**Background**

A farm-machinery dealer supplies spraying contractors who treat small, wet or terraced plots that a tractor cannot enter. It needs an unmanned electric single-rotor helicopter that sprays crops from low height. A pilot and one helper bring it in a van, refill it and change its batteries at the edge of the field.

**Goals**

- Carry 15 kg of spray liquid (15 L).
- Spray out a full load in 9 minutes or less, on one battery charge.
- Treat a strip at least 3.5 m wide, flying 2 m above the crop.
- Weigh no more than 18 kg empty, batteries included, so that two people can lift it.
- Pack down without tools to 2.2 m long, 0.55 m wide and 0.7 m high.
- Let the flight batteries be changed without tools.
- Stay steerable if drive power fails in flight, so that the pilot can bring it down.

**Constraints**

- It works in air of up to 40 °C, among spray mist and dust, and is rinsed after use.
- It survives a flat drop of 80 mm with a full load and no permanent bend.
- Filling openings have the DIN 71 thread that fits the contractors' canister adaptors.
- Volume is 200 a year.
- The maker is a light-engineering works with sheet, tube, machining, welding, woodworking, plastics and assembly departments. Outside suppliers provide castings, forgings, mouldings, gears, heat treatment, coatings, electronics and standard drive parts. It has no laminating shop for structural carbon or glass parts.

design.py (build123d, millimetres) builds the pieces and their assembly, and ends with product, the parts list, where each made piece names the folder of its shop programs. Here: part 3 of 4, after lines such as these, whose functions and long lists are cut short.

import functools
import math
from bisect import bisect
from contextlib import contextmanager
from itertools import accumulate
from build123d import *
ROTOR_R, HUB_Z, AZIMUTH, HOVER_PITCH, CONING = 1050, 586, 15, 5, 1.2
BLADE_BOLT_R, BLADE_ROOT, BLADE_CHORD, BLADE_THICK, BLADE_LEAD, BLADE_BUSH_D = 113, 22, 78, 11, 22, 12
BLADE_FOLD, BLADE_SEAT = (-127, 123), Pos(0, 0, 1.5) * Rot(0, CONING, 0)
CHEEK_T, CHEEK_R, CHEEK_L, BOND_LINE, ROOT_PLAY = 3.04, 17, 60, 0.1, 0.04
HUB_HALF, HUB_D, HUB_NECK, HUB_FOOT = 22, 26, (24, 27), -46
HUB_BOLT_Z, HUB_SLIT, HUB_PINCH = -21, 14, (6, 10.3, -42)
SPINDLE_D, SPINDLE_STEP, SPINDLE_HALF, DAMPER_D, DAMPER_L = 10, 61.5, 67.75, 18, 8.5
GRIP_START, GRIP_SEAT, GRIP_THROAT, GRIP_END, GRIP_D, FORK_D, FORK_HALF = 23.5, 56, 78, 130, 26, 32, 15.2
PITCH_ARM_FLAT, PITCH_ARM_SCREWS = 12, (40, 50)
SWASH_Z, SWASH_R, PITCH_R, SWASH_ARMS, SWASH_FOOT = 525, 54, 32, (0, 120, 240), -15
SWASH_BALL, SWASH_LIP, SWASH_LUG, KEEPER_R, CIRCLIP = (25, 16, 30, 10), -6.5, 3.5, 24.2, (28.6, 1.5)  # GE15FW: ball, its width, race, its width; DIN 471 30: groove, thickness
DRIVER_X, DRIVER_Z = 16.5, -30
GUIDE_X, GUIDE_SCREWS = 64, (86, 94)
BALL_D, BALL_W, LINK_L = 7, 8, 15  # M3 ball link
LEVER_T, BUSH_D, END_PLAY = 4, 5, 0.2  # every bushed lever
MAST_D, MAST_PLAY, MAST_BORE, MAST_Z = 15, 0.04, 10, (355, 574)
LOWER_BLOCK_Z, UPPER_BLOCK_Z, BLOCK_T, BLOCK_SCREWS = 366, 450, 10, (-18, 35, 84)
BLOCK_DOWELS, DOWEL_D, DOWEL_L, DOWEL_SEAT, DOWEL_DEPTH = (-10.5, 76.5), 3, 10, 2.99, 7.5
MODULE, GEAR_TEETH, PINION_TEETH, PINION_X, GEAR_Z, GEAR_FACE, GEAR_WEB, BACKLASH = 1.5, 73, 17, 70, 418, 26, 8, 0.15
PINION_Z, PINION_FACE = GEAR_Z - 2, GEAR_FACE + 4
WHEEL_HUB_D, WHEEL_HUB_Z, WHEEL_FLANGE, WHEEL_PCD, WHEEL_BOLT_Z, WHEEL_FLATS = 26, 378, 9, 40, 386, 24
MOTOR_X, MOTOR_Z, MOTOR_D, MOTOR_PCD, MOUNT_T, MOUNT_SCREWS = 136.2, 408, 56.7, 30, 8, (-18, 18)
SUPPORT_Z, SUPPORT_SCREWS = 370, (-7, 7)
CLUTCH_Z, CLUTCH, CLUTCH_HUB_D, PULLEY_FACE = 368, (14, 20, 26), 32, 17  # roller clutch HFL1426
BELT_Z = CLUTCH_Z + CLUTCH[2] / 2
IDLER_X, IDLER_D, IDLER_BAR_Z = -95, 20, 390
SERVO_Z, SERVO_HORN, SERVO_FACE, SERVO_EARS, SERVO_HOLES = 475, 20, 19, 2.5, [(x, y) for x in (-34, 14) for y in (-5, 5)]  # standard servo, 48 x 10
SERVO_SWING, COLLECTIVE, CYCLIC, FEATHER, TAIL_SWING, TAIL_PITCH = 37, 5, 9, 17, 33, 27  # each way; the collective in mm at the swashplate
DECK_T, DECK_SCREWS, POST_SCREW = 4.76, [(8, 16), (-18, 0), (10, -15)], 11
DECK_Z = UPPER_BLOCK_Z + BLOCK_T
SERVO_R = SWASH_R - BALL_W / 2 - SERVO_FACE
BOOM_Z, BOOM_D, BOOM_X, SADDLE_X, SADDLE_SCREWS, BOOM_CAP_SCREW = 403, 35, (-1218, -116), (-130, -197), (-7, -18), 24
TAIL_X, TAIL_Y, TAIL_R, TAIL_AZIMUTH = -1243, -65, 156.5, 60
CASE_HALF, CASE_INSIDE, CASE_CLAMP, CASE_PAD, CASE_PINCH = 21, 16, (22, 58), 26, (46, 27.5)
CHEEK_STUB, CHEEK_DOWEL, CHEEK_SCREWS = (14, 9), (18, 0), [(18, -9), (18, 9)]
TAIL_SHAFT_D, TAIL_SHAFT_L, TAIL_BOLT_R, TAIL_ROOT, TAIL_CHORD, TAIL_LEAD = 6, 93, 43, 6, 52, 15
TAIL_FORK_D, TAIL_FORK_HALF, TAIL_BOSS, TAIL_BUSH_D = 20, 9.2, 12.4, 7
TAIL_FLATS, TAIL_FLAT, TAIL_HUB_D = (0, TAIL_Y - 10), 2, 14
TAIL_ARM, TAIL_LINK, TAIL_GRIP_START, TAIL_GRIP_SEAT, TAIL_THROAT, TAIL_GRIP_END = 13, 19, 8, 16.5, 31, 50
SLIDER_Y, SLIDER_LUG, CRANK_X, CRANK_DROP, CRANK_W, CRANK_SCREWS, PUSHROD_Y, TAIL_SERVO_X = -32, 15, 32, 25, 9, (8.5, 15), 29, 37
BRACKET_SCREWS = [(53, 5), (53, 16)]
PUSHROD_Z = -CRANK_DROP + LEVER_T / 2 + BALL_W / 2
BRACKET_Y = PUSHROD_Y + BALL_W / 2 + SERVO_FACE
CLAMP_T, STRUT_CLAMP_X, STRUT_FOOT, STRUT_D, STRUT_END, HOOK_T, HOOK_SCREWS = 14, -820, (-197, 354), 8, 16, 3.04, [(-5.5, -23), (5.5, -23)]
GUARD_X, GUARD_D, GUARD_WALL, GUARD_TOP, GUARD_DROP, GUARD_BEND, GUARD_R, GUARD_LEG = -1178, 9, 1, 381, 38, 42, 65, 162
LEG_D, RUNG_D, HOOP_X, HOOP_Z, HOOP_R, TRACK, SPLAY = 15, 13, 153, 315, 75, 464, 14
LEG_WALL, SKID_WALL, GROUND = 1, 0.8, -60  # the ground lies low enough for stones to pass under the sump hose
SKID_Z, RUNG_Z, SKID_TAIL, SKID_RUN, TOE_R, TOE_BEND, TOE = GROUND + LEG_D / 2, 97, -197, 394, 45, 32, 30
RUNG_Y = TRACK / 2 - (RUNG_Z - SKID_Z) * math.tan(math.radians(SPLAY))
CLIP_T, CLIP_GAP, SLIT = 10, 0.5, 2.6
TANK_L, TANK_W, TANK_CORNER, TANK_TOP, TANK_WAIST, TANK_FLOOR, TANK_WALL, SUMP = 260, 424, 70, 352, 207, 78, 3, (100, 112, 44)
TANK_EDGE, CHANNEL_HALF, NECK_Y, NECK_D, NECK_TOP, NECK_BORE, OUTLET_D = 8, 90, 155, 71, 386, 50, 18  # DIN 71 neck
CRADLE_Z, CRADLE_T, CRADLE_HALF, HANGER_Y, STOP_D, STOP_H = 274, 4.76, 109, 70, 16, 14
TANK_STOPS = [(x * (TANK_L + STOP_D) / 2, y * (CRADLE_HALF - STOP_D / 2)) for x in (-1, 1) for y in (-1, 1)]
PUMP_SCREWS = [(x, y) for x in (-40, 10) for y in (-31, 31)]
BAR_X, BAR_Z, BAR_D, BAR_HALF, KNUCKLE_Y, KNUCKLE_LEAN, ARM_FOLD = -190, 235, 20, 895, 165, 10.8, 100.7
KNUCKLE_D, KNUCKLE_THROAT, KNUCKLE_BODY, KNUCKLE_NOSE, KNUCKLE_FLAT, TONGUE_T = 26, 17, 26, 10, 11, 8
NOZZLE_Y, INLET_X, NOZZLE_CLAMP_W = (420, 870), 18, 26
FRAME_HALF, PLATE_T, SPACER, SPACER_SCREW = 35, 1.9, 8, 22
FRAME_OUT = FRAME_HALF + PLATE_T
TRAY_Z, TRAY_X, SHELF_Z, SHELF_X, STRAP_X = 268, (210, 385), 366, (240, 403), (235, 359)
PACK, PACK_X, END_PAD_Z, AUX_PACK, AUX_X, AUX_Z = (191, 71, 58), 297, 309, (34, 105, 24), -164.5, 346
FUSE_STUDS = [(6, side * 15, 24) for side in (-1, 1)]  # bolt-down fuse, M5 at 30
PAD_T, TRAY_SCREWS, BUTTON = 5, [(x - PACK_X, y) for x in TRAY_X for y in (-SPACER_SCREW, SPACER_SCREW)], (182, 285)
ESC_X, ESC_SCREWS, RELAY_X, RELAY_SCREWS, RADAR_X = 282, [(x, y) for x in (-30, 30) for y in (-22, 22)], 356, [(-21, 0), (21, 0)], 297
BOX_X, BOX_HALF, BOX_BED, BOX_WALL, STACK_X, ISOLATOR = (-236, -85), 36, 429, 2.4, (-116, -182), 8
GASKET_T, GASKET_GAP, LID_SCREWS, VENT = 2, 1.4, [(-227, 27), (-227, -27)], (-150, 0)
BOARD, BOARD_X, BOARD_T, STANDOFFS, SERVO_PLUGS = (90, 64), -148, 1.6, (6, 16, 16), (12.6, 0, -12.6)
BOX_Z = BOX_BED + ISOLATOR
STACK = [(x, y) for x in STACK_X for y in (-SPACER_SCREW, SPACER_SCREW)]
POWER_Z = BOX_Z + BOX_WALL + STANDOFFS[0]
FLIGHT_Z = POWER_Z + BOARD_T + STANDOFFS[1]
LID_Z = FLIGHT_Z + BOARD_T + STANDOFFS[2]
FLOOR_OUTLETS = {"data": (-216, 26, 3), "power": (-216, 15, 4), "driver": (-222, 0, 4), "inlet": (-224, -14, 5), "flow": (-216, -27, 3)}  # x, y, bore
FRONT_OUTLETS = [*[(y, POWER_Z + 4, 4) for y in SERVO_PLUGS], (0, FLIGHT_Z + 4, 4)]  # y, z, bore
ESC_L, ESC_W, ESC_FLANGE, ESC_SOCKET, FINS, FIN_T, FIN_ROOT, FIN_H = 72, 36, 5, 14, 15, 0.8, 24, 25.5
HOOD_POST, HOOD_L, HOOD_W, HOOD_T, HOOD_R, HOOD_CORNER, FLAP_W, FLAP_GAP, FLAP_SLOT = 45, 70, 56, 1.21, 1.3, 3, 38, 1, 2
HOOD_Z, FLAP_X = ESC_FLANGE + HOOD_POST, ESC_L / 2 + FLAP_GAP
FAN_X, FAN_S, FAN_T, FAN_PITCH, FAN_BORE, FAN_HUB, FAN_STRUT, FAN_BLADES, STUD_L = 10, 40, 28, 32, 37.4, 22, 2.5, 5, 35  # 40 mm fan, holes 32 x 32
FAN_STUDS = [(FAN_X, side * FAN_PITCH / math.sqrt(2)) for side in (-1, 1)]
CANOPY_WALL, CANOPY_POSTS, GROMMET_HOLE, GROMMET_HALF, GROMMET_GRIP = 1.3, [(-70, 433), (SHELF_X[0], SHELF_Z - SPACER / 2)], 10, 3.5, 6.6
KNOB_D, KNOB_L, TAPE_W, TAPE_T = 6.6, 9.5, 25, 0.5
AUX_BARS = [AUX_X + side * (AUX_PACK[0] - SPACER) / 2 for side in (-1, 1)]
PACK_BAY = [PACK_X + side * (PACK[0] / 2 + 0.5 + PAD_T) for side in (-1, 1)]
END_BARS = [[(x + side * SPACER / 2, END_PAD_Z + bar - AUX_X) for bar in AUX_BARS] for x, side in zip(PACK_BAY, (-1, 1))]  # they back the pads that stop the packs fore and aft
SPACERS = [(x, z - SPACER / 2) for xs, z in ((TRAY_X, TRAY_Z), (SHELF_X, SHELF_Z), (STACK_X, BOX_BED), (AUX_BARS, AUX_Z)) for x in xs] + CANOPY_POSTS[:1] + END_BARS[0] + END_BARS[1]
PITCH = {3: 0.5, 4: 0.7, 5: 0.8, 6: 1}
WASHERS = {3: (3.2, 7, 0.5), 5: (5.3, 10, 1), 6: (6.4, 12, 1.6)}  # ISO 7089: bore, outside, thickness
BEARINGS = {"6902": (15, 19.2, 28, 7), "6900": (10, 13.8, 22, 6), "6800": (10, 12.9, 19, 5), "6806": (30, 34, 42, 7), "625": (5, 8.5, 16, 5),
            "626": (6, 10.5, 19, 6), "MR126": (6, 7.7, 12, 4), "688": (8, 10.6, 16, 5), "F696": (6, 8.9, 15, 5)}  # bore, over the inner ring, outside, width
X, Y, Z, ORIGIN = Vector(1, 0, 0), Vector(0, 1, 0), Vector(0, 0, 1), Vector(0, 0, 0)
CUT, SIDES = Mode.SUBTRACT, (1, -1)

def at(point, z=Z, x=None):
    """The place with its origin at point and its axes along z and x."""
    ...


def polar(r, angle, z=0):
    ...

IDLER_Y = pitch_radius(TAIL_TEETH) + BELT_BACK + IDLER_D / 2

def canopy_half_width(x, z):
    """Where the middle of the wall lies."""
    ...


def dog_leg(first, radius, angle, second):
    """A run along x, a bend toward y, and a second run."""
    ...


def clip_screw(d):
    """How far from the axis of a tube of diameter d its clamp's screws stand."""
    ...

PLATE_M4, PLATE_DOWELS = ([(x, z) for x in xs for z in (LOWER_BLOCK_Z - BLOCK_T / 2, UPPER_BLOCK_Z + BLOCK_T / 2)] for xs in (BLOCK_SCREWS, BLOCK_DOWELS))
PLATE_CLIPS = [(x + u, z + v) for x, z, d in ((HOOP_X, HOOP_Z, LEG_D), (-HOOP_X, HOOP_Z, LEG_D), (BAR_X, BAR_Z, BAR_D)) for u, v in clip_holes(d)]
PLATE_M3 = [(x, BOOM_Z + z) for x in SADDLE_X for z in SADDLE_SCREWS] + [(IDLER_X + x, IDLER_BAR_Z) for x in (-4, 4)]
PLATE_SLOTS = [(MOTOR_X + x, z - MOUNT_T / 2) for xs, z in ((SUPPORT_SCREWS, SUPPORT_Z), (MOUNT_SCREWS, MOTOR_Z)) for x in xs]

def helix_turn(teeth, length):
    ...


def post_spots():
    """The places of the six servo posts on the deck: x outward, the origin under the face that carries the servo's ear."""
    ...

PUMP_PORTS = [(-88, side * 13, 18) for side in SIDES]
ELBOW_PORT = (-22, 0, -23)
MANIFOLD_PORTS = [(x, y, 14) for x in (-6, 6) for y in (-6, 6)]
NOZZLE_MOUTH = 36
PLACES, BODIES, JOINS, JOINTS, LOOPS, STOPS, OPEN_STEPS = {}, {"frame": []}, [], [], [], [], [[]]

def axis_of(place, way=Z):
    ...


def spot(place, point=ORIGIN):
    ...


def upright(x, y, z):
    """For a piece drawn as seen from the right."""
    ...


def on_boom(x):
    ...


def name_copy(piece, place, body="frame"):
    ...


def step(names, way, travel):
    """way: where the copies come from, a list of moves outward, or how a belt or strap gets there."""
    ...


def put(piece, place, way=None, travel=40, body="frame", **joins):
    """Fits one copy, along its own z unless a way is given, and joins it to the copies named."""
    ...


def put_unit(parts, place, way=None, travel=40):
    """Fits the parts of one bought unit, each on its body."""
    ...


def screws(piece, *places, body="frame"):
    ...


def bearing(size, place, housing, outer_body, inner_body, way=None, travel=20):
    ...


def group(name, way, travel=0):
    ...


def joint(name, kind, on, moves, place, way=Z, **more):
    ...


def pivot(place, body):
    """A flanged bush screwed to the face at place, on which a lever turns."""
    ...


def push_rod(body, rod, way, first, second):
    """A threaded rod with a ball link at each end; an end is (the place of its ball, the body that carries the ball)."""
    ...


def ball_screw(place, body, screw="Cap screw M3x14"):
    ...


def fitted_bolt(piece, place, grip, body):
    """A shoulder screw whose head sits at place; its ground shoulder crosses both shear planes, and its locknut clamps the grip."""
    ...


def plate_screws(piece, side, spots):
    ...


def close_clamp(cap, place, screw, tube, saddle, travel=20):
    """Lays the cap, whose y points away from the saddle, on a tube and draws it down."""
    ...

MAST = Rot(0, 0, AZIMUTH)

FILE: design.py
HEAD = MAST * Pos(0, 0, HUB_Z)
CASE = Pos(TAIL_X, 0, BOOM_Z)
TAIL = upright(TAIL_X, TAIL_Y, BOOM_Z) * Rot(0, 0, TAIL_AZIMUTH)
SERVOS = [Rot(0, 0, arm) * at((SERVO_R, SERVO_HORN, SERVO_Z), X, -Y) for arm in SWASH_ARMS]
TAIL_SERVO = CASE * at((TAIL_SERVO_X, BRACKET_Y, PUSHROD_Z + SERVO_HORN), -Y, -Z)
FLIP = Rot(180, 0, 0)
PACK_Z, SHELF_TOP = TRAY_Z + PLATE_T + PAD_T, SHELF_Z + PLATE_T
HOOD = Pos(ESC_X, 0, SHELF_TOP + HOOD_Z)
FAN = HOOD * Pos(FAN_X, 0, HOOD_T) * Rot(0, 0, -45)
RECEIVER = at((BOX_X[0] + BOX_WALL, 0, FLIGHT_Z + 1), X, Y)
STRAINER, FLOW_SENSOR, MANIFOLD = at((-164, 35, 57), (-6, 1.5, 1)), at((-176, -35, 150), -Z), at((-190, 60, 122), Z)


def fit_bearing_block(place):
    part = put("Bearing block", place)
    for size, x, body in (("6902", 0, "mast"), ("6900", PINION_X, "pinion")):
        bearing(size, place * Pos(x, 0, 0), part, "frame", body, -axis_of(place))
    for x in BLOCK_DOWELS:
        for side in SIDES:
            put("Dowel", place * at((x, side * (FRAME_HALF - DOWEL_DEPTH), BLOCK_T / 2), Y * side), travel=12, press=part)


def fit_transmission():
    """Both endless belts go round their large pulleys here, while the shafts are still open."""
    fit_bearing_block(Pos(0, 0, LOWER_BLOCK_Z) * FLIP)
    with group("pinion shaft", Z, 20):
        put("Pinion shaft", Pos(PINION_X, 0, LOWER_BLOCK_Z) * Rot(0, 0, helix_turn(PINION_TEETH, GEAR_Z - PINION_Z) - AZIMUTH * GEAR_TEETH / PINION_TEETH), body="pinion")
        with group("clutch pulley", -Z, 40):
            pulley = put("Clutch pulley", Pos(PINION_X, 0, BELT_Z), body="clutch")
            put("Roller clutch", Pos(PINION_X, 0, CLUTCH_Z), body="clutch", press=pulley)  # its rollers wedge on the shaft while the motor drives
        put("Clutch washer", Pos(PINION_X, 0, LOWER_BLOCK_Z), -Z, body="pinion")
    put("Motor belt", Pos(PINION_X, 0, BELT_Z), Z, 90)
    collar = MAST * Pos(0, 0, LOWER_BLOCK_Z) * Rot(0, 0, 165)
    put("Mast collar", collar, body="mast")
    with group("main wheels", -X, 120):
        web = MAST * Pos(0, 0, GEAR_Z + GEAR_WEB)
        put("Wheel hub", MAST * Pos(0, 0, GEAR_Z), body="mast")
        put("Main gear", MAST * Pos(0, 0, GEAR_Z), body="mast")
        put("Gear ring", web, body="mast")
        screws("Button screw M4x16", *[web * Pos(polar(WHEEL_PCD / 2, 90 * k, PLATE_T)) for k in range(4)], body="mast")
        pulley = MAST * Pos(0, 0, GEAR_Z - WHEEL_FLANGE) * FLIP
        put("Tail drive pulley", pulley, body="mast")
        screws("Button screw M4x10", *[pulley * Pos(polar(WHEEL_PCD / 2, 45 + 90 * k, 3)) for k in range(4)], body="mast")
        put("Tail belt", Pos(0, 0, BOOM_Z), -Z)
    put("Mast", MAST * Pos(0, 0, MAST_Z[0]), travel=110, body="mast", clamp="Mast collar-1")  # the collar takes up the end play and carries the head's weight at rest
    head = MAST * at((0, WHEEL_FLATS / 2, WHEEL_BOLT_Z), Y)
    put("Washer M6", head, body="mast")
    fitted_bolt("Shoulder screw 6x25", head * Pos(0, 0, WASHERS[6][2]), WHEEL_FLATS + WASHERS[6][2], "mast")
    screws("Cap screw M3x12", collar * at((14, 6, 5), Y), body="mast")
    put("Mast sleeve", web, travel=160, body="mast")
    with group("upper bearing block", Z, 130):
        fit_bearing_block(Pos(0, 0, UPPER_BLOCK_Z))
    joint("main rotor", "hinge", "frame", "mast", Pos(0, 0, UPPER_BLOCK_Z), -Z)
    joint("pinion", "hinge", "frame", "pinion", Pos(PINION_X, 0, UPPER_BLOCK_Z))
    joint("clutch", "hinge", "frame", "clutch", Pos(PINION_X, 0, BELT_Z))


def fasten_spacer(side, x, z):
    if (x, z) in CANOPY_POSTS:
        put(("Rear post", "Front post")[CANOPY_POSTS.index((x, z))], at((x, side * FRAME_OUT, z), Y * side))
    else:
        plate_screws("Button screw M3x8", side, [(x, z)])


def fit_frame():
    """Each cross piece is screwed to the right plate as it goes in, and the left plate closes the frame."""
    motor, support = Pos(MOTOR_X, 0, MOTOR_Z), Pos(MOTOR_X, 0, SUPPORT_Z)
    put("Side plate", upright(0, -FRAME_HALF, 0), -Y)
    plate_screws("Button screw M4x10", -1, PLATE_M4)
    with group("motor support", Y, 100):
        bearing("626", support * FLIP, put("Motor support", support), "frame", "motor", Z)
    plate_screws("Button screw M4x10", -1, PLATE_SLOTS[:2])
    with group("motor", Z, 60):  # its pulley goes down through the slack belt, and its shaft into the support's bearing
        put("Motor mount", motor)
        put_unit({"Motor stator": "frame", "Motor rotor": "motor"}, motor, travel=50)
        screws("Cap screw M4x14", *[motor * at(polar(MOTOR_PCD / 2, 45 + 90 * k, -MOUNT_T), -Z) for k in range(4)])
        pulley = Pos(MOTOR_X, 0, BELT_Z) * FLIP
        put("Motor pulley", pulley, body="motor", glue="Motor rotor-1")  # retaining compound, beside the set screw on its flat
        screws("Set screw M4x5", pulley * at((0, 7.5, -13), Y), body="motor")
    plate_screws("Button screw M4x10", -1, PLATE_SLOTS[2:])
    joint("motor", "hinge", "frame", "motor", motor)
    with group("idlers", -Z, 30):  # from below, round the two runs of the slack belt
        put("Idler bar", Pos(IDLER_X, 0, IDLER_BAR_Z))
        for side, body in zip(SIDES, ("left idler", "right idler")):
            place = Pos(IDLER_X, side * IDLER_Y, BOOM_Z)
            with group(body, Z, 20):
                bearing("625", place * Pos(0, 0, -2.5), put("Idler", place * FLIP, body=body), body, "frame", -Z)
            screws("Cap screw M5x16", place * Pos(0, 0, 2.5))  # clamps the inner ring on the bar's boss
            joint(body, "hinge", "frame", body, place)
    plate_screws("Button screw M3x8", -1, PLATE_M3[-2:])
    for x in SADDLE_X:
        put("Boom saddle", on_boom(x), -Z, 25)
        plate_screws("Button screw M3x8", -1, [hole for hole in PLATE_M3 if hole[0] == x])
    for x, z in SPACERS:
        put("Frame spacer", Pos(x, 0, z), Y)
        fasten_spacer(-1, x, z)
    put("Arming button", upright(BUTTON[0], -FRAME_OUT, BUTTON[1]))
    put("Button nut", at((BUTTON[0], -FRAME_HALF, BUTTON[1]), Y))
    for side in (-1, 1):
        if side == 1:
            put("Side plate", upright(0, FRAME_OUT, 0), Y)
            plate_screws("Button screw M4x10", side, PLATE_M4 + PLATE_SLOTS)
            plate_screws("Button screw M3x8", side, PLATE_M3)
            for x, z in SPACERS:
                fasten_spacer(side, x, z)
        for k, (saddle, x, z) in enumerate((("Hoop saddle", HOOP_X, HOOP_Z), ("Hoop saddle", -HOOP_X, HOOP_Z), ("Bar saddle", BAR_X, BAR_Z))):
            put(saddle, upright(x, side * (FRAME_HALF - CLIP_T / 2), z), -Z)
            plate_screws("Button screw M4x10", side, PLATE_CLIPS[2 * k:2 * k + 2])

def fit_swashplate():
    put("Servo deck", Pos(0, 0, DECK_Z), travel=120)
    screws("Flush screw M3x10", *[Pos(x, y, DECK_Z + DECK_T) for x, y in DECK_SCREWS])
    for post in post_spots():
        put("Servo post", Pos(0, 0, DECK_Z + DECK_T) * post)
        screws("Cap screw M3x8", post * Pos(-POST_SCREW, 0, DECK_Z + DECK_T + 3.5))
    names = ("front servo", "left servo", "right servo")
    for name, servo in zip(names, SERVOS):
        put_unit({"Swash servo": "frame", "Swash servo horn": name}, servo)
        screws("Button screw M3x8", *[servo * Pos(x, y, SERVO_EARS) for x, y in SERVO_HOLES[:2]])
        for x, y in SERVO_HOLES[2:]:
            put("Button screw M3x8", servo * Pos(x, y, SERVO_EARS), [axis_of(servo) * 9.5, axis_of(servo, X) * 14, axis_of(servo) * 20])
        joint(name, "hinge", "frame", name, servo * Pos(0, 0, 10), -Z, range=[-SERVO_SWING, SERVO_SWING])
    centre = Pos(0, 0, SWASH_Z)
    with group("swashplate", Z, 70):
        rotating = put("Swash rotating ring", centre * MAST, body="rotating ring")
        race, _ = put_unit({"Swash ball seat": "rotating ring", "Swash ball": "swash ball"}, centre)  # the ball turns with the mast and only slides on it, greased
        with group("fixed ring", -Z, 30):
            inner = bearing("6806", centre * Pos(0, 0, SWASH_FOOT), put("Swash fixed ring", centre, body="fixed ring"), "fixed ring", "rotating ring", -Z)
            for arm in SWASH_ARMS:
                keeper = centre * at(polar(KEEPER_R, arm + 60, SWASH_FOOT), -Z)
                put("Large washer M3", keeper, travel=10, body="fixed ring")
                screws("Button screw M3x8", keeper * Pos(0, 0, 0.8), body="fixed ring")
        put("Circlip", centre * Pos(0, 0, SWASH_FOOT) * FLIP, travel=10, body="rotating ring", snap=rotating)
        JOINS.extend([[race, rotating, "press"], [inner, rotating, "glue"]])  # retaining compound
    joint("collective", "slide", "mast", "swash ball", centre, range=[-COLLECTIVE, COLLECTIVE])
    joint("cyclic", "ball", "swash ball", "rotating ring", centre, range=[-CYCLIC, CYCLIC])
    joint("swash bearing", "hinge", "rotating ring", "fixed ring", centre * Pos(0, 0, SWASH_FOOT + BEARINGS["6806"][3] / 2))
    for name, arm in zip(names, SWASH_ARMS):
        low, high = (Rot(0, 0, arm) * at((SWASH_R, 0, z), X) for z in (SERVO_Z, SWASH_Z))
        push_rod(name + " rod", "Rod M3x36", polar(1, arm), (low, name), (high, "fixed ring"))
        ball_screw(low, name, "Cap screw M3x12")
        if arm:
            ball_screw(high, "fixed ring")
        else:
            put("Guide pin", high * Pos(0, 0, BALL_W / 2), body="fixed ring")
    bush = at((GUIDE_X + 3.6, 0, SWASH_Z), -X)
    put("Pivot bush", bush, X, 12, body="guide bush")
    joint("guide bush", "slide", "fixed ring", "guide bush", bush * Pos(0, 0, 2))
    LOOPS.append({"between": ["frame", "guide bush"], "at": spot(bush, (0, 0, 2)), "axis": [1, 0, 0], "type": "slot", "along": [0, 0, 1]})
    put("Swash guide", Pos(GUIDE_X, 0, DECK_Z), [X * 7.5, Z * 90])
    screws("Cap screw M3x12", *[Pos(x, 0, DECK_Z + 4) for x in GUIDE_SCREWS])


def fit_head():
    sides = {k + 1: HEAD * Rot(0, 0, 180 * k) for k in range(2)}
    with group("rotor head", Z, 50):
        hub = put("Rotor hub", HEAD, body="mast", clamp="Mast-1")
        put("Head button", HEAD * Pos(0, 0, HUB_D / 2 + 0.5), body="mast")
        screws("Button screw M3x6", HEAD * Pos(0, 0, HUB_D / 2 + 2.5), body="mast")  # with threadlocker, as every screw that turns with a rotor
        for side in sides.values():
            put("Damper", side * at((GRIP_START - 1 - DAMPER_L, 0, 0), X), body="mast", press=hub)
        put("Spindle", HEAD * at(ORIGIN, X), travel=100, body="mast")  # it rocks 2 degrees each way in its dampers, but counts as part of the hub
        for k, side in sides.items():
            body, pitched = f"grip {k}", side * Rot(-HOVER_PITCH, 0, 0)
            out = pitched * at(ORIGIN, X, Y)
            put("Head shim", out * Pos(0, 0, GRIP_START - 1), travel=50, body="mast")
            with group(body, axis_of(out), 50):
                grip = put("Blade grip", out, body=body)
                bearing("6800", out * Pos(0, 0, GRIP_START), grip, body, "mast", -axis_of(out))
                bearing("6800", out * Pos(0, 0, GRIP_SEAT), grip, body, "mast", travel=80)
                put("Pitch arm", pitched, axis_of(pitched, -Y), body=body)
                screws("Cap screw M3x10", *[pitched * at((x, -PITCH_ARM_FLAT - 5, 0), -Y) for x in PITCH_ARM_SCREWS], body=body)
            put("Grip shim", out * Pos(0, 0, GRIP_SEAT + 5), travel=80, body=body)
            put_unit({"Thrust AXK0821 cage": body, "Thrust AXK0821 race": "mast"}, out * Pos(0, 0, GRIP_SEAT + 6), travel=80)
            put("Spindle washer", out * Pos(0, 0, SPINDLE_HALF), travel=80, body="mast")
            put("Cap screw M5x16", out * Pos(0, 0, SPINDLE_HALF + 2.5), travel=80, body="mast")
            joint(f"feather {k}", "hinge", "mast", body, out * Pos(0, 0, GRIP_SEAT), -Z, range=[-FEATHER, FEATHER])
    fitted_bolt("Shoulder screw 6x25", HEAD * at((0, HUB_NECK[1] / 2, HUB_BOLT_Z), Y), HUB_NECK[1], "mast")
    screws("Cap screw M3x16", *[side * at(HUB_PINCH, X) for side in sides.values()], body="mast")
    for k, side in sides.items():
        drop, arm, link = SWASH_Z - HUB_Z, f"driver arm {k}", f"driver link {k}"
        root, elbow, ball = side * at((DRIVER_X, 3, DRIVER_Z), Y), side * at((PITCH_R, 3, DRIVER_Z), Y), side * at((PITCH_R, 0, drop), X, Z)
        put("Driver arm", root * Pos(0, 0, END_PLAY), travel=20, body=arm)
        pivot(root, "mast")
        with group(link, axis_of(ball), 20):
            put("Driver eye", side * upright(PITCH_R, 0, DRIVER_Z), body=link)
            put("Rod M3x16", side * Pos(PITCH_R, 0, drop + LINK_L + 8), -Z, body=link)
            put_unit({"Ball link": link, "Link ball": "rotating ring"}, ball, -Z)
        pivot(elbow, link)
        ball_screw(ball, "rotating ring")
        joint(arm, "hinge", "mast", arm, root * Pos(0, 0, 2))
        joint(link, "hinge", arm, link, elbow * Pos(0, 0, 2))
        LOOPS.append({"between": [link, "rotating ring"], "at": spot(ball), "axis": list(axis_of(ball)), "type": "ball"})
    for k, side in sides.items():
        low, high = side * at((0, -PITCH_R, SWASH_Z - HUB_Z), -Y), side * Rot(-HOVER_PITCH, 0, 0) * at((0, -PITCH_R, 0), -X)
        push_rod(f"pitch link {k}", "Rod M3x50", axis_of(low), (high, f"grip {k}"), (low, "rotating ring"))
        ball_screw(low, "rotating ring")
        ball_screw(high, f"grip {k}")


def fit_tail_case():
    """The case goes over the end of the belt; the shaft and its pulley then enter the slack loop from the open left side."""
    pulley, crank = TAIL * Pos(0, 0, TAIL_Y), CASE * Pos(CRANK_X, SLIDER_Y, -CRANK_DROP)
    left, right = (CASE * at((0, side * (CASE_INSIDE - 1.2), 0), Y * side) for side in SIDES)
    with group("tail case", -X, 80):
        case = put("Tail case", CASE, clamp="Tail boom-1")
        bearing("F696", right, case, "frame", "tail shaft", Y, 50)
        put("Dowel", CASE * at((CHEEK_DOWEL[0], CHEEK_STUB[1] + 1, CHEEK_DOWEL[1]), Y), press=case)
    with group("tail shaft", Y, 100):
        put("Tail shaft", TAIL, body="tail shaft")
        put("Tail pulley", pulley, Y, body="tail shaft")
        screws("Set screw M4x5", pulley * at((0, TAIL_FLAT + 5, -10), Y), body="tail shaft")
        put("Long spacer", right * FLIP, -Y, 70, body="tail shaft")
    put("Short spacer", left * FLIP, Y, body="tail shaft")
    with group("tail cheek", Y, 20):
        bearing("F696", left, put("Tail cheek", CASE * upright(0, CASE_HALF, 0)), "frame", "tail shaft", -Y)
    screws("Button screw M3x12", *[CASE * at((x, CASE_HALF, z), Y) for x, z in CHEEK_SCREWS])
    screws("Cap screw M4x12", CASE * at((CASE_PINCH[0], -6, CASE_PINCH[1]), -Y))
    with group("bellcrank", -Y, 90):
        put("Bellcrank", crank, body="bellcrank")
        put("Crank fork", CASE * Pos(0, SLIDER_Y, 0), body="bellcrank")
        screws("Cap screw M3x10", *[crank * at((x - CRANK_X, 0, -LEVER_T / 2), -Z) for x in CRANK_SCREWS], body="bellcrank")
    pivot(crank * at((0, 0, LEVER_T / 2 + END_PLAY), -Z), "frame")
    pivot(CASE * Pos(CRANK_X, SLIDER_Y, CASE_HALF), "frame")
    joint("tail rotor", "hinge", "frame", "tail shaft", pulley)
    joint("bellcrank", "hinge", "frame", "bellcrank", crank)


def fit_tail_rotor():
    sides = {k + 1: TAIL * Rot(0, 0, 180 * k) for k in range(2)}
    slider = TAIL * Pos(0, 0, TAIL_Y - SLIDER_Y)
    with group("pitch slider", -Y, 50):
        sleeve = put("Pitch sleeve", slider, body="pitch sleeve")
        with group("pitch ring", -Y, 20):
            housing = put("Pitch ring", CASE * at((0, SLIDER_Y, 0), Y, -Z), body="pitch ring")  # its shoulder takes the steady pull of the hover
            inner = bearing("688", slider * Pos(0, 0, -2.5), housing, "pitch ring", "pitch sleeve", Y)
        JOINS.append([inner, sleeve, "press"])
        put("Pitch yoke", TAIL * Pos(0, 0, -TAIL_LINK), body="pitch sleeve", press=sleeve)
    for side in SIDES:
        pin = CASE * at((0, SLIDER_Y, side * SLIDER_LUG), Z * side)
        pivot(pin, "pitch ring")
        LOOPS.append({"between": ["bellcrank", "pitch ring"], "at": spot(pin, (0, 0, 2)), "axis": [0, 0, 1], "type": "slot", "along": [1, 0, 0]})
    put("Slider buffer", TAIL * Pos(0, 0, -TAIL_HUB_D / 2 - 1), body="tail shaft", press="Tail shaft-1")
    with group("tail hub", -Y, 30):
        put("Tail hub", TAIL * at(ORIGIN, X, -Z), body="tail shaft")
        for k, side in sides.items():
            body, out = f"tail grip {k}", side * at(ORIGIN, X, -Z)
            with group(body, axis_of(out), 25):
                grip = put("Tail grip", out, body=body)
                bearing("MR126", out * Pos(0, 0, TAIL_GRIP_START), grip, body, "tail shaft", -axis_of(out))
                bearing("MR126", out * Pos(0, 0, TAIL_GRIP_SEAT), grip, body, "tail shaft", travel=40)
            put("Tail grip shim", out * Pos(0, 0, TAIL_GRIP_SEAT + 4), body=body)
            put_unit({"Thrust F6 cage": body, "Thrust F6 race": "tail shaft"}, out * Pos(0, 0, TAIL_GRIP_SEAT + 4.5))
            put("Large washer M3", out * Pos(0, 0, 25.5), body="tail shaft")
            put("Cap screw M3x8", out * Pos(0, 0, 26.3), body="tail shaft")
            joint(f"tail pitch {k}", "hinge", "tail shaft", body, out * Pos(0, 0, TAIL_GRIP_SEAT), range=[-TAIL_PITCH, TAIL_PITCH])
    screws("Set screw M4x5", TAIL * at((0, TAIL_FLAT + 5, 0), Y), body="tail shaft")
    joint("tail slider", "slide", "tail shaft", "pitch sleeve", slider)
    joint("pitch ring", "hinge", "pitch sleeve", "pitch ring", slider)
    for k, side in sides.items():
        link, (outer, inner) = f"tail link {k}", (side * at((TAIL_GRIP_START, TAIL_ARM, z), -X, -Z) for z in (0, -TAIL_LINK))
        put("Tail link", outer * Pos(0, 0, END_PLAY), [axis_of(side, Y) * 5, Y * -45], body=link)
        pivot(outer, f"tail grip {k}")
        pivot(inner, "pitch sleeve")
        joint(link, "hinge", "pitch sleeve", link, inner * Pos(0, 0, 2))
        LOOPS.append({"between": [link, f"tail grip {k}"], "at": spot(outer, (0, 0, 2)), "axis": list(axis_of(outer))})


def fit_tail_control():
    eye = CASE * Pos(0, PUSHROD_Y, PUSHROD_Z)
    bracket, ball = CASE * upright(0, BRACKET_Y, 0), TAIL_SERVO * Pos(SERVO_HORN, 0, SERVO_FACE + BALL_W / 2)
    joint("tail servo", "hinge", "frame", "tail servo", TAIL_SERVO * Pos(0, 0, 10), range=[-TAIL_SWING, TAIL_SWING])
    with group("tail servo", Y, 30):
        put("Tail servo bracket", bracket)
        put_unit({"Tail servo": "frame", "Tail servo horn": "tail servo"}, TAIL_SERVO, -X)
        screws("Button screw M3x6", *[TAIL_SERVO * Pos(x, y, SERVO_EARS) for x, y in SERVO_HOLES])
        push_rod("tail pushrod", "Rod M3x23", -Y, (ball, "tail servo"), (eye, "bellcrank"))
        ball_screw(ball, "tail servo", "Cap screw M3x12")
    screws("Cap screw M3x35", *[bracket * at((x, y, -4), -Z) for x, y in BRACKET_SCREWS])
    ball_screw(eye, "bellcrank", "Cap screw M3x12")


def fit_tail():
    boom = put("Tail boom", on_boom(BOOM_X[0]), -X, 1150)  # over the belt, which gets its quarter twist; the boom is drawn back at last to tension it
    for k, x in enumerate(SADDLE_X, 1):
        close_clamp("Boom cap", on_boom(x), BOOM_CAP_SCREW, boom, f"Boom saddle-{k}", 60)
    clamp, hook = on_boom(STRUT_CLAMP_X), at((STRUT_CLAMP_X - CLAMP_T / 2, 0, BOOM_Z), -X, -Y)
    table = put("Strut clamp", clamp, -X, 450, clamp=boom)
    screws("Cap screw M3x16", clamp * at((9, -28, 0), X))
    put("Arm hook", hook)
    screws("Button screw M3x8", *[hook * Pos(x, y, HOOK_T) for x, y in HOOK_SCREWS])
    put("Satellite receiver", Pos(STRUT_CLAMP_X, 0, BOOM_Z + 25), glue=table)  # foam tape
    for side in SIDES:
        a, b = Vector(STRUT_FOOT[0], side * (FRAME_OUT + 2), STRUT_FOOT[1]), Vector(STRUT_CLAMP_X, side * (FRAME_OUT + 2), BOOM_Z)
        along = (b - a).normalized()
        with group("left strut" if side > 0 else "right strut", Y * side, 20):
            tube = put("Boom strut", at(a + along * STRUT_END, along))
            for point, out in ((a, -along), (b, along)):
                put("Strut end", at(point, out, Y.cross(out)), glue=tube)
        screws("Cap screw M4x12", *[at(point + Y * 2 * side, Y * side) for point in (a, b)])
        put("Locknut M4", at((a.X, side * FRAME_HALF, a.Z), Y * -side), travel=10)
    clamp = on_boom(GUARD_X)
    put("Guard clamp", clamp, -X, 90, clamp=boom)
    screws("Cap screw M3x12", clamp * at((6, 25.5, 0), X))
    put("Tail guard", at((GUARD_X, 0, GUARD_TOP), Y, -Z), -Z)
    screws("Cap screw M3x20", clamp * at((7, -35, 0), X))
    put("Locknut M3", clamp * at((-7, -35, 0), -X))
    fit_tail_case()
    fit_tail_rotor()
    fit_tail_control()


def fit_undercarriage():
    cradle, elbow = Pos(0, 0, CRADLE_Z), Pos(0, 0, TANK_FLOOR - 5)
    with group("undercarriage", -Z, 180):
        skids = [upright(SKID_TAIL, side * TRACK / 2, SKID_Z) for side in SIDES]
        hoops = [put("Hoop", at((HOOP_X, 0, HOOP_Z), X, Y))]
        tubes = [put("Skid", skid, -Z, weld=hoops[0]) for skid in skids]  # TIG welds
        rungs = [put("Rung", at((0, side * RUNG_Y, RUNG_Z), Z.rotate(Axis.X, side * SPLAY)), -X, weld=hoops[0]) for side in SIDES]
        hoops.append(put("Hoop", at((-HOOP_X, 0, HOOP_Z), X, Y), -X, 60, weld=tubes + rungs))
        path = dog_leg(SKID_RUN, TOE_R, TOE_BEND, TOE)
        for skid, tube in zip(skids, tubes):
            put("Skid plug", skid * at(path @ 1, path % 1), press=tube)
        with group("tank", Z, 260):
            tank = put("Tank", Pos())
            stem = put("Sump boss", Pos(0, 0, TANK_FLOOR), -Z, weld=tank)
            put("Sump elbow", elbow, -Z, press=stem)  # its toothed collet and its O-ring grip the stem
            for side in SIDES:
                put("Filler neck", Pos(0, side * NECK_Y, TANK_TOP), weld=tank)
                put("Tank cap", Pos(0, side * NECK_Y, NECK_TOP))
        for hoop, end in zip(hoops, SIDES):
            for side in SIDES:
                place = upright(end * HOOP_X, side * HANGER_Y, HOOP_Z)
                close_clamp("Hoop cap", place, clip_screw(LEG_D), hoop, put("Tank hanger", place, -Z))
        put("Cradle", cradle * Pos(0, 0, -CRADLE_T), X, 340)
        screws("Cap screw M4x12", *[cradle * at((x * HOOP_X, y * HANGER_Y, -CRADLE_T), -Z) for x in SIDES for y in SIDES])
        for x, y in TANK_STOPS:
            put("Tank stop", cradle * Pos(x, y), X * math.copysign(1, x))
            screws("Button screw M4x25", cradle * Pos(x, y, STOP_H))
            put("Locknut M4", cradle * at((x, y, -CRADLE_T), -Z, Y), travel=10)
        put("Pump", cradle, travel=120)
        screws("Button screw M4x8", *[cradle * Pos(x, y, 3) for x, y in PUMP_SCREWS])
    for k, (side, end) in enumerate([(side, end) for side in (-1, 1) for end in SIDES], 1):
        close_clamp("Hoop cap", upright(end * HOOP_X, side * (FRAME_HALF - CLIP_T / 2), HOOP_Z) * FLIP, clip_screw(LEG_D), hoops[end < 0], f"Hoop saddle-{k}")


def fit_spray_bar():
    hinge, forward = Z.rotate(Axis.Y, KNUCKLE_LEAN), X.rotate(Axis.Y, KNUCKLE_LEAN)
    pivots = [Vector(BAR_X, side * KNUCKLE_Y, BAR_Z) for side in SIDES]
    with group("bar centre", -Z, 30):
        centre = put("Bar centre", at(pivots[0] - Y * KNUCKLE_BODY, -Y))
        forks = [put("Knuckle fork", at(point, Y * side, forward * -side), glue=centre) for side, point in zip(SIDES, pivots)]
    for k, side in enumerate((-1, 1), 1):
        close_clamp("Bar cap", upright(BAR_X, side * (FRAME_HALF - CLIP_T / 2), BAR_Z) * FLIP, clip_screw(BAR_D), centre, f"Bar saddle-{k}")
    for side, point, fork, body in zip(SIDES, pivots, forks, ("left arm", "right arm")):
        out = Y * side
        with group(body, out, 40):
            arm = put("Spray arm", at(point + out * KNUCKLE_BODY, out), body=body)
            tongue = put("Knuckle tongue", at(point, -out, forward), body=body, glue=arm)
            for y in NOZZLE_Y:
                clamp, under = upright(BAR_X, side * y, BAR_Z), Pos(BAR_X, side * y, BAR_Z - 13)
                put("Nozzle clamp", clamp, out, BAR_HALF - y + 20, body=body, clamp=arm)
                screws("Cap screw M3x14", clamp * at((-17, 7, 0), Y), body=body)
                step([name_copy("Nozzle inlet", under, body), *[name_copy(piece, under * at(ORIGIN, Z, -out), body) for piece in ("Nozzle body", "Nozzle cap")]], -Z, 50)
                put("Nozzle nut", under * Pos(INLET_X, 0, 28), body=body)
            put("Arm plug", at((BAR_X, side * BAR_HALF, BAR_Z), out), body=body, press=arm)
        for piece, lift in (("Washer M6", 0), ("Lock washer M6", 1.6), ("Wing screw", 3.1)):
            put(piece, at(point + hinge * (KNUCKLE_FLAT + lift), hinge, Y), travel=26)
        joint(body + " fold", "hinge", "frame", body, at(point, hinge * side), range=[0, ARM_FOLD], holds_by=[fork, tongue])
        STOPS.extend([{"joint": body + " fold", "at": 0, "between": [tongue, fork]}, {"joint": body + " fold", "at": ARM_FOLD, "between": [arm, "Arm hook-1"]}])
    for piece, place in (("Strainer", STRAINER), ("Flow sensor", FLOW_SENSOR), ("Manifold", MANIFOLD)):
        put(piece, place, -X)  # these hang in their hoses and go in with them


def fit_electrics():
    tray = put("Battery tray", Pos(PACK_X, 0, TRAY_Z), Y, 120)
    screws("Button screw M3x8", *[Pos(x, side * SPACER_SCREW, TRAY_Z + PLATE_T) for x in TRAY_X for side in SIDES])
    put("Radar", Pos(RADAR_X, 0, TRAY_Z) * FLIP, glue=tray)  # foam tape
    put("Pack pad", Pos(PACK_X, 0, TRAY_Z + PLATE_T), [Z * 4, Y * 120], glue=tray)
    put("Shelf", Pos(0, 0, SHELF_Z))
    screws("Button screw M3x8", *[Pos(x, side * SPACER_SCREW, SHELF_TOP) for x in SHELF_X for side in SIDES])
    put("Speed controller", Pos(ESC_X, 0, SHELF_TOP))
    for x, y in ESC_SCREWS:
        put("Cap screw M3x12", at((ESC_X + x, y, SHELF_Z), -Z), [Z * -50, Y * 100])  # through the empty pack bay
        put("Hood standoff", Pos(x, y) * HOOD * FLIP, Z, 10)
    put("Power relay", Pos(RELAY_X, 0, SHELF_TOP))
    screws("Cap screw M3x10", *[Pos(RELAY_X + x, y, SHELF_TOP + 3) for x, y in RELAY_SCREWS])
    for x, y in RELAY_SCREWS:
        put("Locknut M3", at((RELAY_X + x, y, SHELF_Z), -Z, Y), travel=8)
    put("Main fuse", Pos(RELAY_X + FUSE_STUDS[0][0], 0, SHELF_TOP + FUSE_STUDS[0][2] + 4))
    for x, y, z in FUSE_STUDS:
        put("Locknut M5", Pos(RELAY_X + x, y, SHELF_TOP + z + 4.8), travel=10)
    for x, side, bars in zip(PACK_BAY, SIDES, END_BARS):
        put("End pad", at((x, 0, END_PAD_Z), X * side, Z), [X * 3 * side, Y * 80], glue=[f"Frame spacer-{SPACERS.index(bar) + 1}" for bar in bars])
    packs = [put("Flight pack", Pos(PACK_X, side * (PACK[1] + 1) / 2, PACK_Z), Y * side, 80) for side in SIDES]
    for x in STRAP_X:
        put("Pack strap", at((x, 0, (TRAY_Z + PACK_Z + PACK[2]) / 2), X, Y), "wound", tie=[*packs, tray])
    bars = [f"Frame spacer-{k}" for k, (x, _) in enumerate(SPACERS, 1) if x in AUX_BARS]
    put("Auxiliary pad", Pos(AUX_X, 0, AUX_Z), [Z * 6, Y * 80], glue=bars)
    pack = put("Auxiliary pack", Pos(AUX_X, 0, AUX_Z + PAD_T), Y, 110)
    put("Auxiliary strap", upright(AUX_X, 0, AUX_Z + (PAD_T + AUX_PACK[2] - SPACER) / 2), "wound", tie=[pack, *bars])


def fit_fan():
    """Air comes in at the open back of the chin, rises beside the packs, and is blown aft through the controller's fins into the open bay round the mast."""
    with group("fan and hood", Z, 40):
        hood = put("Fan hood", HOOD)
        for x, y in FAN_STUDS:
            put("Clinch stud", HOOD * Pos(x, y), -Z, press=hood)
        put_unit({"Fan frame": "frame", "Fan rotor": "fan"}, FAN)
        for x, y in FAN_STUDS:
            put("Locknut M3", HOOD * Pos(x, y, HOOD_T + FAN_T), travel=8)
    for x, y in ESC_SCREWS:
        put("Locknut M3", HOOD * Pos(x, y, HOOD_T), travel=8)
    joint("fan", "hinge", "frame", "fan", FAN)


def fit_box():
    """The box floats on four soft isolators, which keep the shake of tail, motor and gears from the gyros."""
    for x, y in STACK:
        put("Isolator", Pos(x, y, BOX_BED))
    with group("electronics box", Z, 60):
        box = put("Electronics box", Pos(0, 0, BOX_Z))
        for x, y, bore in FLOOR_OUTLETS.values():
            put(f"Cable grommet {bore}", at((x, y, BOX_Z + BOX_WALL / 2), -Z), travel=10, snap=box)
        for y, z, bore in FRONT_OUTLETS:
            put(f"Cable grommet {bore}", at((BOX_X[1] - BOX_WALL / 2, y, z), X), travel=10, snap=box)
        put("Vent membrane", at((*VENT, BOX_Z), -Z), travel=10, glue=box)  # the barometer breathes through it
        put("Radio receiver", RECEIVER, Z, glue=box)  # foam tape
    for standoff, board, foot, top in (("Short standoff", "Power board", BOX_Z + BOX_WALL, POWER_Z), ("Long standoff", "Flight board", POWER_Z + BOARD_T, FLIGHT_Z)):
        for x, y in STACK:
            put(standoff, Pos(x, y, foot), travel=60)
        put(board, Pos(BOARD_X, 0, top), travel=60)
    for x, y in STACK:
        put("Long standoff", Pos(x, y, FLIGHT_Z + BOARD_T), travel=60)
    with group("box lid", Z, 20):
        put("Lid gasket", Pos(0, 0, LID_Z - GASKET_T), -Z, glue=put("Box lid", Pos(0, 0, LID_Z)))
    for screw, spots in (("Button screw M3x8", STACK), ("Tapping screw", LID_SCREWS)):
        for x, y in spots:
            put("Sealing washer", Pos(x, y, LID_Z + BOX_WALL), travel=10)
            put(screw, Pos(x, y, LID_Z + BOX_WALL + 1), travel=12)


def fit_canopy_and_blades():
    eyes = [at((x, side * canopy_half_width(x, z), z), Y * side) for side in SIDES for x, z in CANOPY_POSTS]
    with group("canopy", [Vector(55, 0, 10), X * 505]):
        put("Canopy left", Pos())
        tape = put("Seam tape", Pos(), -Y, glue="Canopy left-1")
        put("Canopy right", Pos(), -Y, glue=["Canopy left-1", tape])
        for k, eye in enumerate(eyes):
            put("Canopy grommet", eye, travel=15, snap="Canopy left-1" if k < 2 else "Canopy right-1")
    for eye in eyes:
        put("Canopy bush", eye * Pos(0, 0, -GROMMET_HALF), travel=15)
    screws("Button screw M3x16", *[eye * Pos(0, 0, KNOB_L - GROMMET_HALF) for eye in eyes])
    for k in (1, 2):
        root, body = HEAD * Rot(0, 0, 180 * (k - 1)) * Rot(-HOVER_PITCH, 0, 0) * Pos(BLADE_BOLT_R, 0, 0), f"blade {k}"
        with group(body, axis_of(root, X), 50):
            coned = root * BLADE_SEAT.inverse()
            blade = put("Main blade", coned, body=body)  # the two are a pair, matched to 0.5 g and to 1 mm in their spanwise balance
            put("Nose weight", coned, -axis_of(coned), 15, body, glue=blade)
            cheeks = [put("Blade cheek", root * Pos(0, 0, z), axis_of(root) * side, 10, body, glue=blade) for side, z in zip(SIDES, (BLADE_ROOT / 2 - CHEEK_T, -BLADE_ROOT / 2))]
            put("Blade bush", root, body=body, glue=[blade, *cheeks])
        fitted_bolt("Shoulder screw 6x30", root * Pos(0, 0, FORK_HALF), 2 * FORK_HALF, f"grip {k}")
        joint(f"lag {k}", "hinge", f"grip {k}", body, root, range=list(BLADE_FOLD), holds_by=[f"Blade grip-{k}", cheeks[0]])  # the bolt draws the fork onto the cheeks
        STOPS.extend({"joint": f"lag {k}", "at": angle, "between": [piece, f"Blade grip-{k}"]} for angle, piece in zip(BLADE_FOLD, (blade, cheeks[0])))
        root, body = TAIL * Rot(0, 0, 180 * (k - 1)) * Pos(TAIL_BOLT_R, 0, 0), f"tail grip {k}"
        with group(f"tail blade {k}", axis_of(root, X), 30):  # friction-tight in its fork, it lags and folds, but counts as part of its grip
            blade = put("Tail blade", root * FLIP, body=body)
            for face in (root, root * FLIP):
                put("Root bush", face * Pos(0, 0, TAIL_ROOT / 2), travel=10, body=body, glue=blade)
        fitted_bolt("Shoulder screw 4x18", root * Pos(0, 0, TAIL_FORK_HALF), 2 * TAIL_FORK_HALF, body)


def plan_assembly():
    for fit in (fit_transmission, fit_frame, fit_swashplate, fit_head, fit_tail, fit_undercarriage, fit_spray_bar, fit_electrics, fit_fan, fit_box, fit_canopy_and_blades):
        fit()


def copies(piece, shape):
    return [Pos(0, 0, -GROUND) * place * shape for place in PLACES[piece]]


def raised(data):
    """Joints, loops or harnesses with their points raised like the copies; directions stay as they are."""
    if isinstance(data, dict):
        return {key: value if key in ("axis", "along", "out", "row") else raised(value) for key, value in data.items()}
    if isinstance(data, list):
        if len(data) == 3 and all(isinstance(v, (int, float)) for v in data):
            return [data[0], data[1], data[2] - GROUND]
        return [raised(value) for value in data]
    return data


# ======================================================================== Wires and hoses
#
# Rail    Source                                     Load
# 44.4 V  two flight packs, fuse 150 A, power relay  speed controller and motor, 90 A in the hover with a full tank, 115 A rated, 200 A for 2 s (Pack, Relay and Phase leads)
# 12 V    fan outlet of the speed controller, 1.5 A  its fan, 0.5 A, 1 A as it starts; it runs whenever the relay is closed (Fan lead)
# 11.1 V  auxiliary pack, fuse 20 A (Supply loom)    the converters, 6 A rated and 16 A at peak; the pump, 3 A, by Q1 of the power board behind its own fuse (Supply loom)
# 7.4 V   U1 of the power board, 12 A, 26 A at peak  swash servos (their leads) and tail servo (Tail loom), each behind a 5 A slow fuse; 7.5 A rated and 22 A at peak
# 5 V     U2 of the power board, 1 A (Board link)    radar (Nose loom), satellite receiver (Tail loom), radio receiver, flow sensor (their leads)
# 3.3 V   U4 of the flight board, 0.2 A              processor, gyros, barometer
# The arming button, or the pilot's stop through ARM (Nose loom), opens the relay and cuts the motor; the servos stay alive for the autorotation.

def end(on, by, point, out, row=None, **more):
    return {"on": on, "by": by, "at": list(point), "out": list(out), **({"row": list(row)} if row else {}), **more}


def socket(board, ref, **more):
    return {"board": f"{board} board-1", "ref": ref, **more}


def tie(on, point, along=X):
    return {"tie": on, "at": list(point), "along": list(along)}


def plate_tie(x, y, z, along=X):
    return tie("Side plate-2" if y > 0 else "Side plate-1", (x, y, z), along)


def taped(x, y, z, along):
    return {"by": "tape", "on": "Side plate-2" if y > 0 else "Side plate-1", "at": [x, y, z], "along": list(along)}


def wires(start, finish, size, nets, amps=0.1, first=1):
    """Pin for pin; nets lists each net with its colour."""
    return [[net, f"{start}.{first + k}", f"{finish}.{k + 1}", f"{size} {colour}", amps if net[0] == "+" or "GND" in net or amps > 2 else 0.01] for k, (net, colour) in enumerate(nets.items())]


def lead(name, after, start, finish, way, size, nets, amps=0.1, **more):
    return {"name": name, "after": after, "ends": {"a": start, "b": finish}, "holds": more.pop("holds", {}), "runs": [{"via": ["a", *way, "b"], **more}], "wires": wires("a", "b", size, nets, amps)}


def power_leads():
    heavy, z = {"pitch": 11, "amps": 200, "mm2": 25}, SHELF_TOP + 18  # 8 mm bullets
    leads = [lead(f"Pack lead {k}", "Pack strap-2", end(f"Flight pack-{k}", "lead", (212, side * 56, PACK_Z + PACK[2]), Z, Y, pitch=10),
                  end("Power relay-1", "bullet", (RELAY_X, side * 22, z), Y * side, X * side, keyed="plus is a socket, minus a pin", **heavy),
                  [222, [230, side * 57, 383], [328, side * 72, 386]], "25 mm2 silicone", {f"+PACK{k}": "red", f"-PACK{k}": "black"}, 115) for k, side in enumerate(SIDES, 1)]
    return leads + [
        lead("Relay lead", "Power relay-1", end("Speed controller-1", "lead", (ESC_X + ESC_L / 2, 0, z), X, Y, pitch=14), end("Power relay-1", "solder", (RELAY_X - 17, 0, z), -X, Y, pitch=14),
             [20], "25 mm2 silicone", {"+44V": "red", "-44V": "black"}, 115),
        lead("Phase lead", "Power relay-1", end("Motor stator-1", "lead", (MOTOR_X + 30, 0, MOTOR_Z + 9), X, Y, pitch=9.5), end("Speed controller-1", "bullet", (ESC_X - ESC_L / 2, 0, z), -X, Y, **heavy),
             [78], "25 mm2 silicone", {"U": "red", "V": "yellow", "W": "blue"}, 104)]


def fan_lead():
    return lead("Fan lead", "@fan and hood", end("Speed controller-1", "JST PH 2", (ESC_X, -ESC_W / 2, SHELF_TOP + ESC_SOCKET), -Y, X),
                end("Fan frame-1", "lead", spot(FAN, (0, -FAN_S / 2, 6)), axis_of(FAN, -Y), axis_of(FAN, X)),
                [78, [278, -36, 388], [268, -39, 414]], "AWG26 silicone", {"+FAN": "red", "GND": "black"}, 0.5, cover="sleeve")


def servo_nets(k):
    return {f"SERVO{k}": "orange", f"+SERVO{k}": "red", "GND": "brown"}


def through_front(k):
    y, z, _ = FRONT_OUTLETS[k]
    return [[BOX_X[1] + x, y, z] for x in (-3, 2)]


def servo_leads():
    ways = ([85, *through_front(0), [-72, 22, 458], [-62, 36, 464], "tie", 75, [-10, 50, 455], [2, 66, 468]], [85, *through_front(1), [-74, -8, 456], [-68, -26, 472]],
            [85, *through_front(2), [-72, -22, 458], [-62, -36, 464], "tie", 135, [30, -46, 453], [58, -48, 462]])
    ties = ({"tie": plate_tie(-34, FRAME_OUT + 2.3, 453)}, {}, {"tie": plate_tie(-34, -FRAME_OUT - 2.3, 453)})
    return [lead(f"Servo lead {k}", "Power board-1", socket("Power", f"J{k + 3}", fitted_in_place=True, keyed="numbered sleeve"),
                 end(f"Swash servo-{k}", "lead", spot(servo, (-30, 0, -22)), axis_of(servo, -X), Z), way, "AWG20", servo_nets(k), 2, holds=holds, cover="shrink")
            for k, (servo, way, holds) in enumerate(zip(SERVOS, ways, ties), 1)]


def through_floor(name):
    return [[*FLOOR_OUTLETS[name][:2], BOX_Z + z] for z in (4, -2)]


def box_leads():
    link = {"+5V": "red", "SERVO1": "orange", "SERVO2": "yellow", "SERVO3": "green", "SERVO4": "blue", "PUMP": "violet", "AUX_VOLTS": "white", "GND": "black"}
    return [
        lead("Board link", "Power board-1", socket("Power", "J3"), socket("Flight", "J1", after="Flight board-1"), [32], "AWG28", link, 0.6),
        lead("Radio lead", "Flight board-1", socket("Flight", "J4", keyed="the lead reaches no other socket"), end("Radio receiver-1", "lead", spot(RECEIVER, (-8, 5, 13.6)), X, Y),
             [26], "AWG28", {"+5V": "red", "SBUS": "white", "GND": "black"}),
        lead("Flow lead", "Flight board-1", socket("Flight", "J5", fitted_in_place=True, keyed="blue sleeve"), end("Flow sensor-1", "lead", FLOW_SENSOR.position - X * 14, -X, Y),
             [122, [-209, -24, 459], *through_floor("flow"), "upper", 105, "lower", 140, [-208, -42, 235], [-206, -37, 170]], "AWG26", {"+5V": "red", "FLOW": "yellow", "GND": "black"}, cover="shrink",
             holds={"upper": plate_tie(-203, -FRAME_HALF + 2, 368, -Z), "lower": plate_tie(-196, -FRAME_OUT - 2, 275, -Z)})]

def supply_loom():
    y = 3 - FRAME_HALF
    return {"name": "Supply loom", "after": "Power board-1",
            "ends": {"inlet": socket("Power", "J1", fitted_in_place=True), "driver": socket("Power", "J2", fitted_in_place=True),
                     "pack": end("Auxiliary pack-1", "XT30 2", (AUX_X - AUX_PACK[0] / 2, -17, AUX_Z + PAD_T + 10), -X, Y), "pump": end("Pump-1", "lead", (36, 0, CRADLE_Z + 26), X, Y, pitch=4)},
            "holds": {"fork": {"at": [-218, -22, 404], "along": [0, 0, -1]}, "web": taped(-186, y, 330, X), "rear": plate_tie(-60, y, 331), "middle": plate_tie(50, y, 329)},
            "runs": [{"via": ["inlet", 64, *through_floor("inlet"), "fork"], "cover": "shrink"}, {"via": ["driver", 79, *through_floor("driver"), [-216, -14, 422], "fork"], "cover": "shrink"},
                     {"via": ["fork", 96, [-218, -29, 350], "web", 132, [-170, -21, 330], [-136, -21, 330], "rear", 114, "middle"], "cover": "braid"}, ["middle", 85, [72, -16, 314], "pump"],
                     ["fork", 62, [-215, -17, 372], "pack"]],
            "wires": wires("inlet", "pack", "AWG16 silicone", {"GND": "black", "+BATT": "red"}, 9) + wires("driver", "pump", "AWG20 silicone", {"PUMP_LOW": "blue", "+PUMP": "red"}, 3)}


def nose_loom():
    y = FRAME_HALF - 3
    return {"name": "Nose loom", "after": "Flight board-1",
            "ends": {"board": socket("Flight", "J2", fitted_in_place=True), "controller": end("Speed controller-1", "JST GH 3", (ESC_X, ESC_W / 2, SHELF_TOP + ESC_SOCKET), Y, X),
                     "relay": end("Power relay-1", "JST GH 6", (RELAY_X - 11, 13, SHELF_TOP + 24), Z, Y), "radar": end("Radar-1", "lead", (RADAR_X - 46, 0, TRAY_Z - 4), -X, Y),
                     "button": end("Arming button-1", "lead", (BUTTON[0], 18 - FRAME_OUT, BUTTON[1]), Y, X)},
            "holds": {"side": taped(-78, FRAME_OUT + 2, 400, -Z), "rear": plate_tie(-48, y, 331), "middle": plate_tie(50, y, 329), "front": plate_tie(125, y, 338),
                      "down": taped(182, y + 1, 295, -Z), "shelf": plate_tie(212, FRAME_HALF + 1, SHELF_Z + 2.5)},
            "runs": [{"via": ["board", 125, *through_front(3), [-75, 14, 468], [-79, 44, 452], "side"], "cover": "shrink"},
                     {"via": ["side", 90, [-76, 36, 360], "rear", 101, "middle", 78, "front"], "cover": "braid"},
                     ["front", 105, [175, 28, 338], "down", 115, [190, 18, 258], [215, 4, 254], "radar"], ["front", 100, [180, 28, 356], "shelf", 85, [268, 36, 380], "controller"],
                     ["shelf", 160, [310, 32, 392], [336, 18, 408], "relay"], ["down", 64, [182, 16, 280], "button"]],
            "wires": wires("board", "controller", "AWG28", {"THROTTLE": "white", "RPM": "yellow", "GND": "black"})
            + wires("board", "relay", "AWG28", {"VOLTS": "orange", "AMPS": "violet", "ARM": "grey", "GND": "black"}, first=4)
            + wires("board", "radar", "AWG28", {"+5V": "red", "RADAR_TX": "green", "RADAR_RX": "blue", "GND": "black"}, 0.2, first=8)
            + [[f"BUTTON{k}", f"button.{k}", f"relay.{k + 4}", "AWG28 brown", 0.01] for k in (1, 2)]}


def tail_loom():
    stations = [(-275, -30), (-385, -60), (-500, -75), (-620, -75), (-750, 35), (-880, 35), (-1000, 55), (-1120, 70)]  # x, and the angle above the boom's left side
    holds = {f"t{k}": tie("Tail boom-1", spot(on_boom(x), polar(BOOM_D / 2 + (2.8 if x > STRUT_CLAMP_X else 2.2), angle)), -X) for k, (x, angle) in enumerate(stations)}
    return {"name": "Tail loom", "after": "Power board-1", "holds": holds,
            "ends": {"power": socket("Power", "J7", fitted_in_place=True, keyed="numbered sleeve"), "data": socket("Flight", "J3", fitted_in_place=True, after="Flight board-1"),
                     "servo": end("Tail servo-1", "lead", spot(TAIL_SERVO, (-30, 0, -10)), Z, X), "aerial": end("Satellite receiver-1", "lead", (STRUT_CLAMP_X + 16, 8, BOOM_Z + 29), X, Y)},
            "runs": [{"via": ["power", 115, *through_floor("power"), [-228, 21, 412], "t0"], "cover": "shrink"}, {"via": ["data", 137, [-211, 16, 459], *through_floor("data"), "t0"], "cover": "shrink"},
                     {"via": ["t0", 111.5, "t1", 116, "t2", 135, [-560, 4, 362], "t3", 138, [-665, 17, 388], [-705, 22, 404], "t4"], "cover": "braid"}, {"via": ["t4", 60, "aerial"], "cover": "braid"},
                     {"via": ["t4", 132, [STRUT_CLAMP_X, 22, BOOM_Z + 14], "t5", 121, "t6", 121, "t7", 145, [-1155, 22, 445], [-1182, 44, 467], "servo"], "cover": "braid"}],
            "wires": wires("power", "servo", "AWG20", servo_nets(4), 1.7)
            + wires("data", "aerial", "AWG28", {"+5V": "red", "GPS_TX": "green", "GPS_RX": "blue", "SCL": "yellow", "SDA": "white", "GND": "black"})}


def port(on, place, point, out):
    return end(on, "fitting", spot(place, point), axis_of(place, out))


def feed_hoses():
    pump = Pos(0, 0, CRADLE_Z)
    hoses = {"Sump hose": (port("Sump elbow-1", Pos(0, 0, TANK_FLOOR - 5), ELBOW_PORT, -X), [133, [-85, 14, 43]], port("Strainer-1", STRAINER, Z * -20, -Z)),
             "Suction hose": (port("Strainer-1", STRAINER, Z * 20, Z), [395, [-228, 42, 100], [-236, 22, 200], [-222, 13, 268], [-170, 13, 292]], port("Pump-1", pump, PUMP_PORTS[0], -X)),
             "Pressure hose": (port("Pump-1", pump, PUMP_PORTS[1], -X), [200, [-152, -13, 289], [-172, -14, 250]], port("Flow sensor-1", FLOW_SENSOR, Z * -20, -Z)),
             "Manifold hose": (port("Flow sensor-1", FLOW_SENSOR, Z * 20, Z), [160, [-190, -14, 80], [-204, 28, 74]], port("Manifold-1", MANIFOLD, Z * -18, -Z))}
    return [{"name": name, "after": "Manifold-1", "ends": {"a": a, "b": b}, "runs": [["a", *way, "b"]], "cables": [{"kind": "white PU hose 8x6", "d": 8, "from": "a", "to": "b"}]} for name, (a, way, b) in hoses.items()]


def nozzle_hoses(k, side):
    """Two hoses along an arm, with slack under the knuckle for folding; the longer crosses to the front, which lies clear of the struts when folded."""
    def behind(y, z=0, back=14):
        return [BAR_X - back, side * y, BAR_Z + z]

    ends = {f"feed {n}": port("Manifold-1", MANIFOLD, point, Z) for n, point in enumerate(p for p in MANIFOLD_PORTS if p[1] * side > 0)}
    ends |= {f"nozzle {n}": end(f"Nozzle inlet-{2 * k + n - 1}", "fitting", behind(y, NOZZLE_MOUTH - 13, -INLET_X), Z) for n, y in enumerate(NOZZLE_Y)}
    holds = {f"t{n}": tie(f"Spray arm-{k}", behind(*row), Y * side) for n, row in enumerate(((215, -13, 8.5), (305, 0, 15.5), (490, 0, 13.5), (625, 13.5, 0), (755, 5, -12.5)))}
    rise = 200 if side > 0 else 325
    arches = [[behind(y - 66, 24, back), behind(y - 24, 48, 2 - INLET_X)] for y, back in zip(NOZZLE_Y, (2, -INLET_X))]
    return {"name": f"Nozzle hoses {k}", "after": "Manifold-1", "ends": ends, "holds": holds,
            "runs": [["feed 0", rise, behind(KNUCKLE_Y, -24, 2), "t0"], ["feed 1", rise, behind(KNUCKLE_Y, -24, -5), "t0"], ["t0", 92, "t1", 155, *arches[0], "nozzle 0"],
                     ["t1", 189, behind(NOZZLE_Y[0], 0, 26), "t2", 135, "t3", 130, "t4", 155, *arches[1], "nozzle 1"]],
            "cables": [{"kind": "white PU hose 6x4", "d": 6, "from": f"feed {n}", "to": f"nozzle {n}"} for n in range(2)]}


def harnesses():
    return [*power_leads(), fan_lead(), *servo_leads(), *box_leads(), supply_loom(), nose_loom(), tail_loom(), *feed_hoses(), *[nozzle_hoses(k, side) for k, side in enumerate(SIDES, 1)]]


# ======================================================================== The pieces

AL5052, AL6061, AL7075, BRASS, ACETAL = "aluminium 5052-H32", "aluminium 6061-T6", "aluminium 7075-T6", "brass C360", "acetal (POM)"
STEEL, CASE_STEEL, STAINLESS = "alloy steel 42CrMo4", "case-hardening steel 16MnCr5", "stainless steel 303"
RED, BLACK = "#a8201c anodised", "black anodised"


def thread(male, d, start, end, pitch=None):
    return {"male": male, "d": d, "pitch": pitch or PITCH[d], "from": list(start), "to": list(end)}
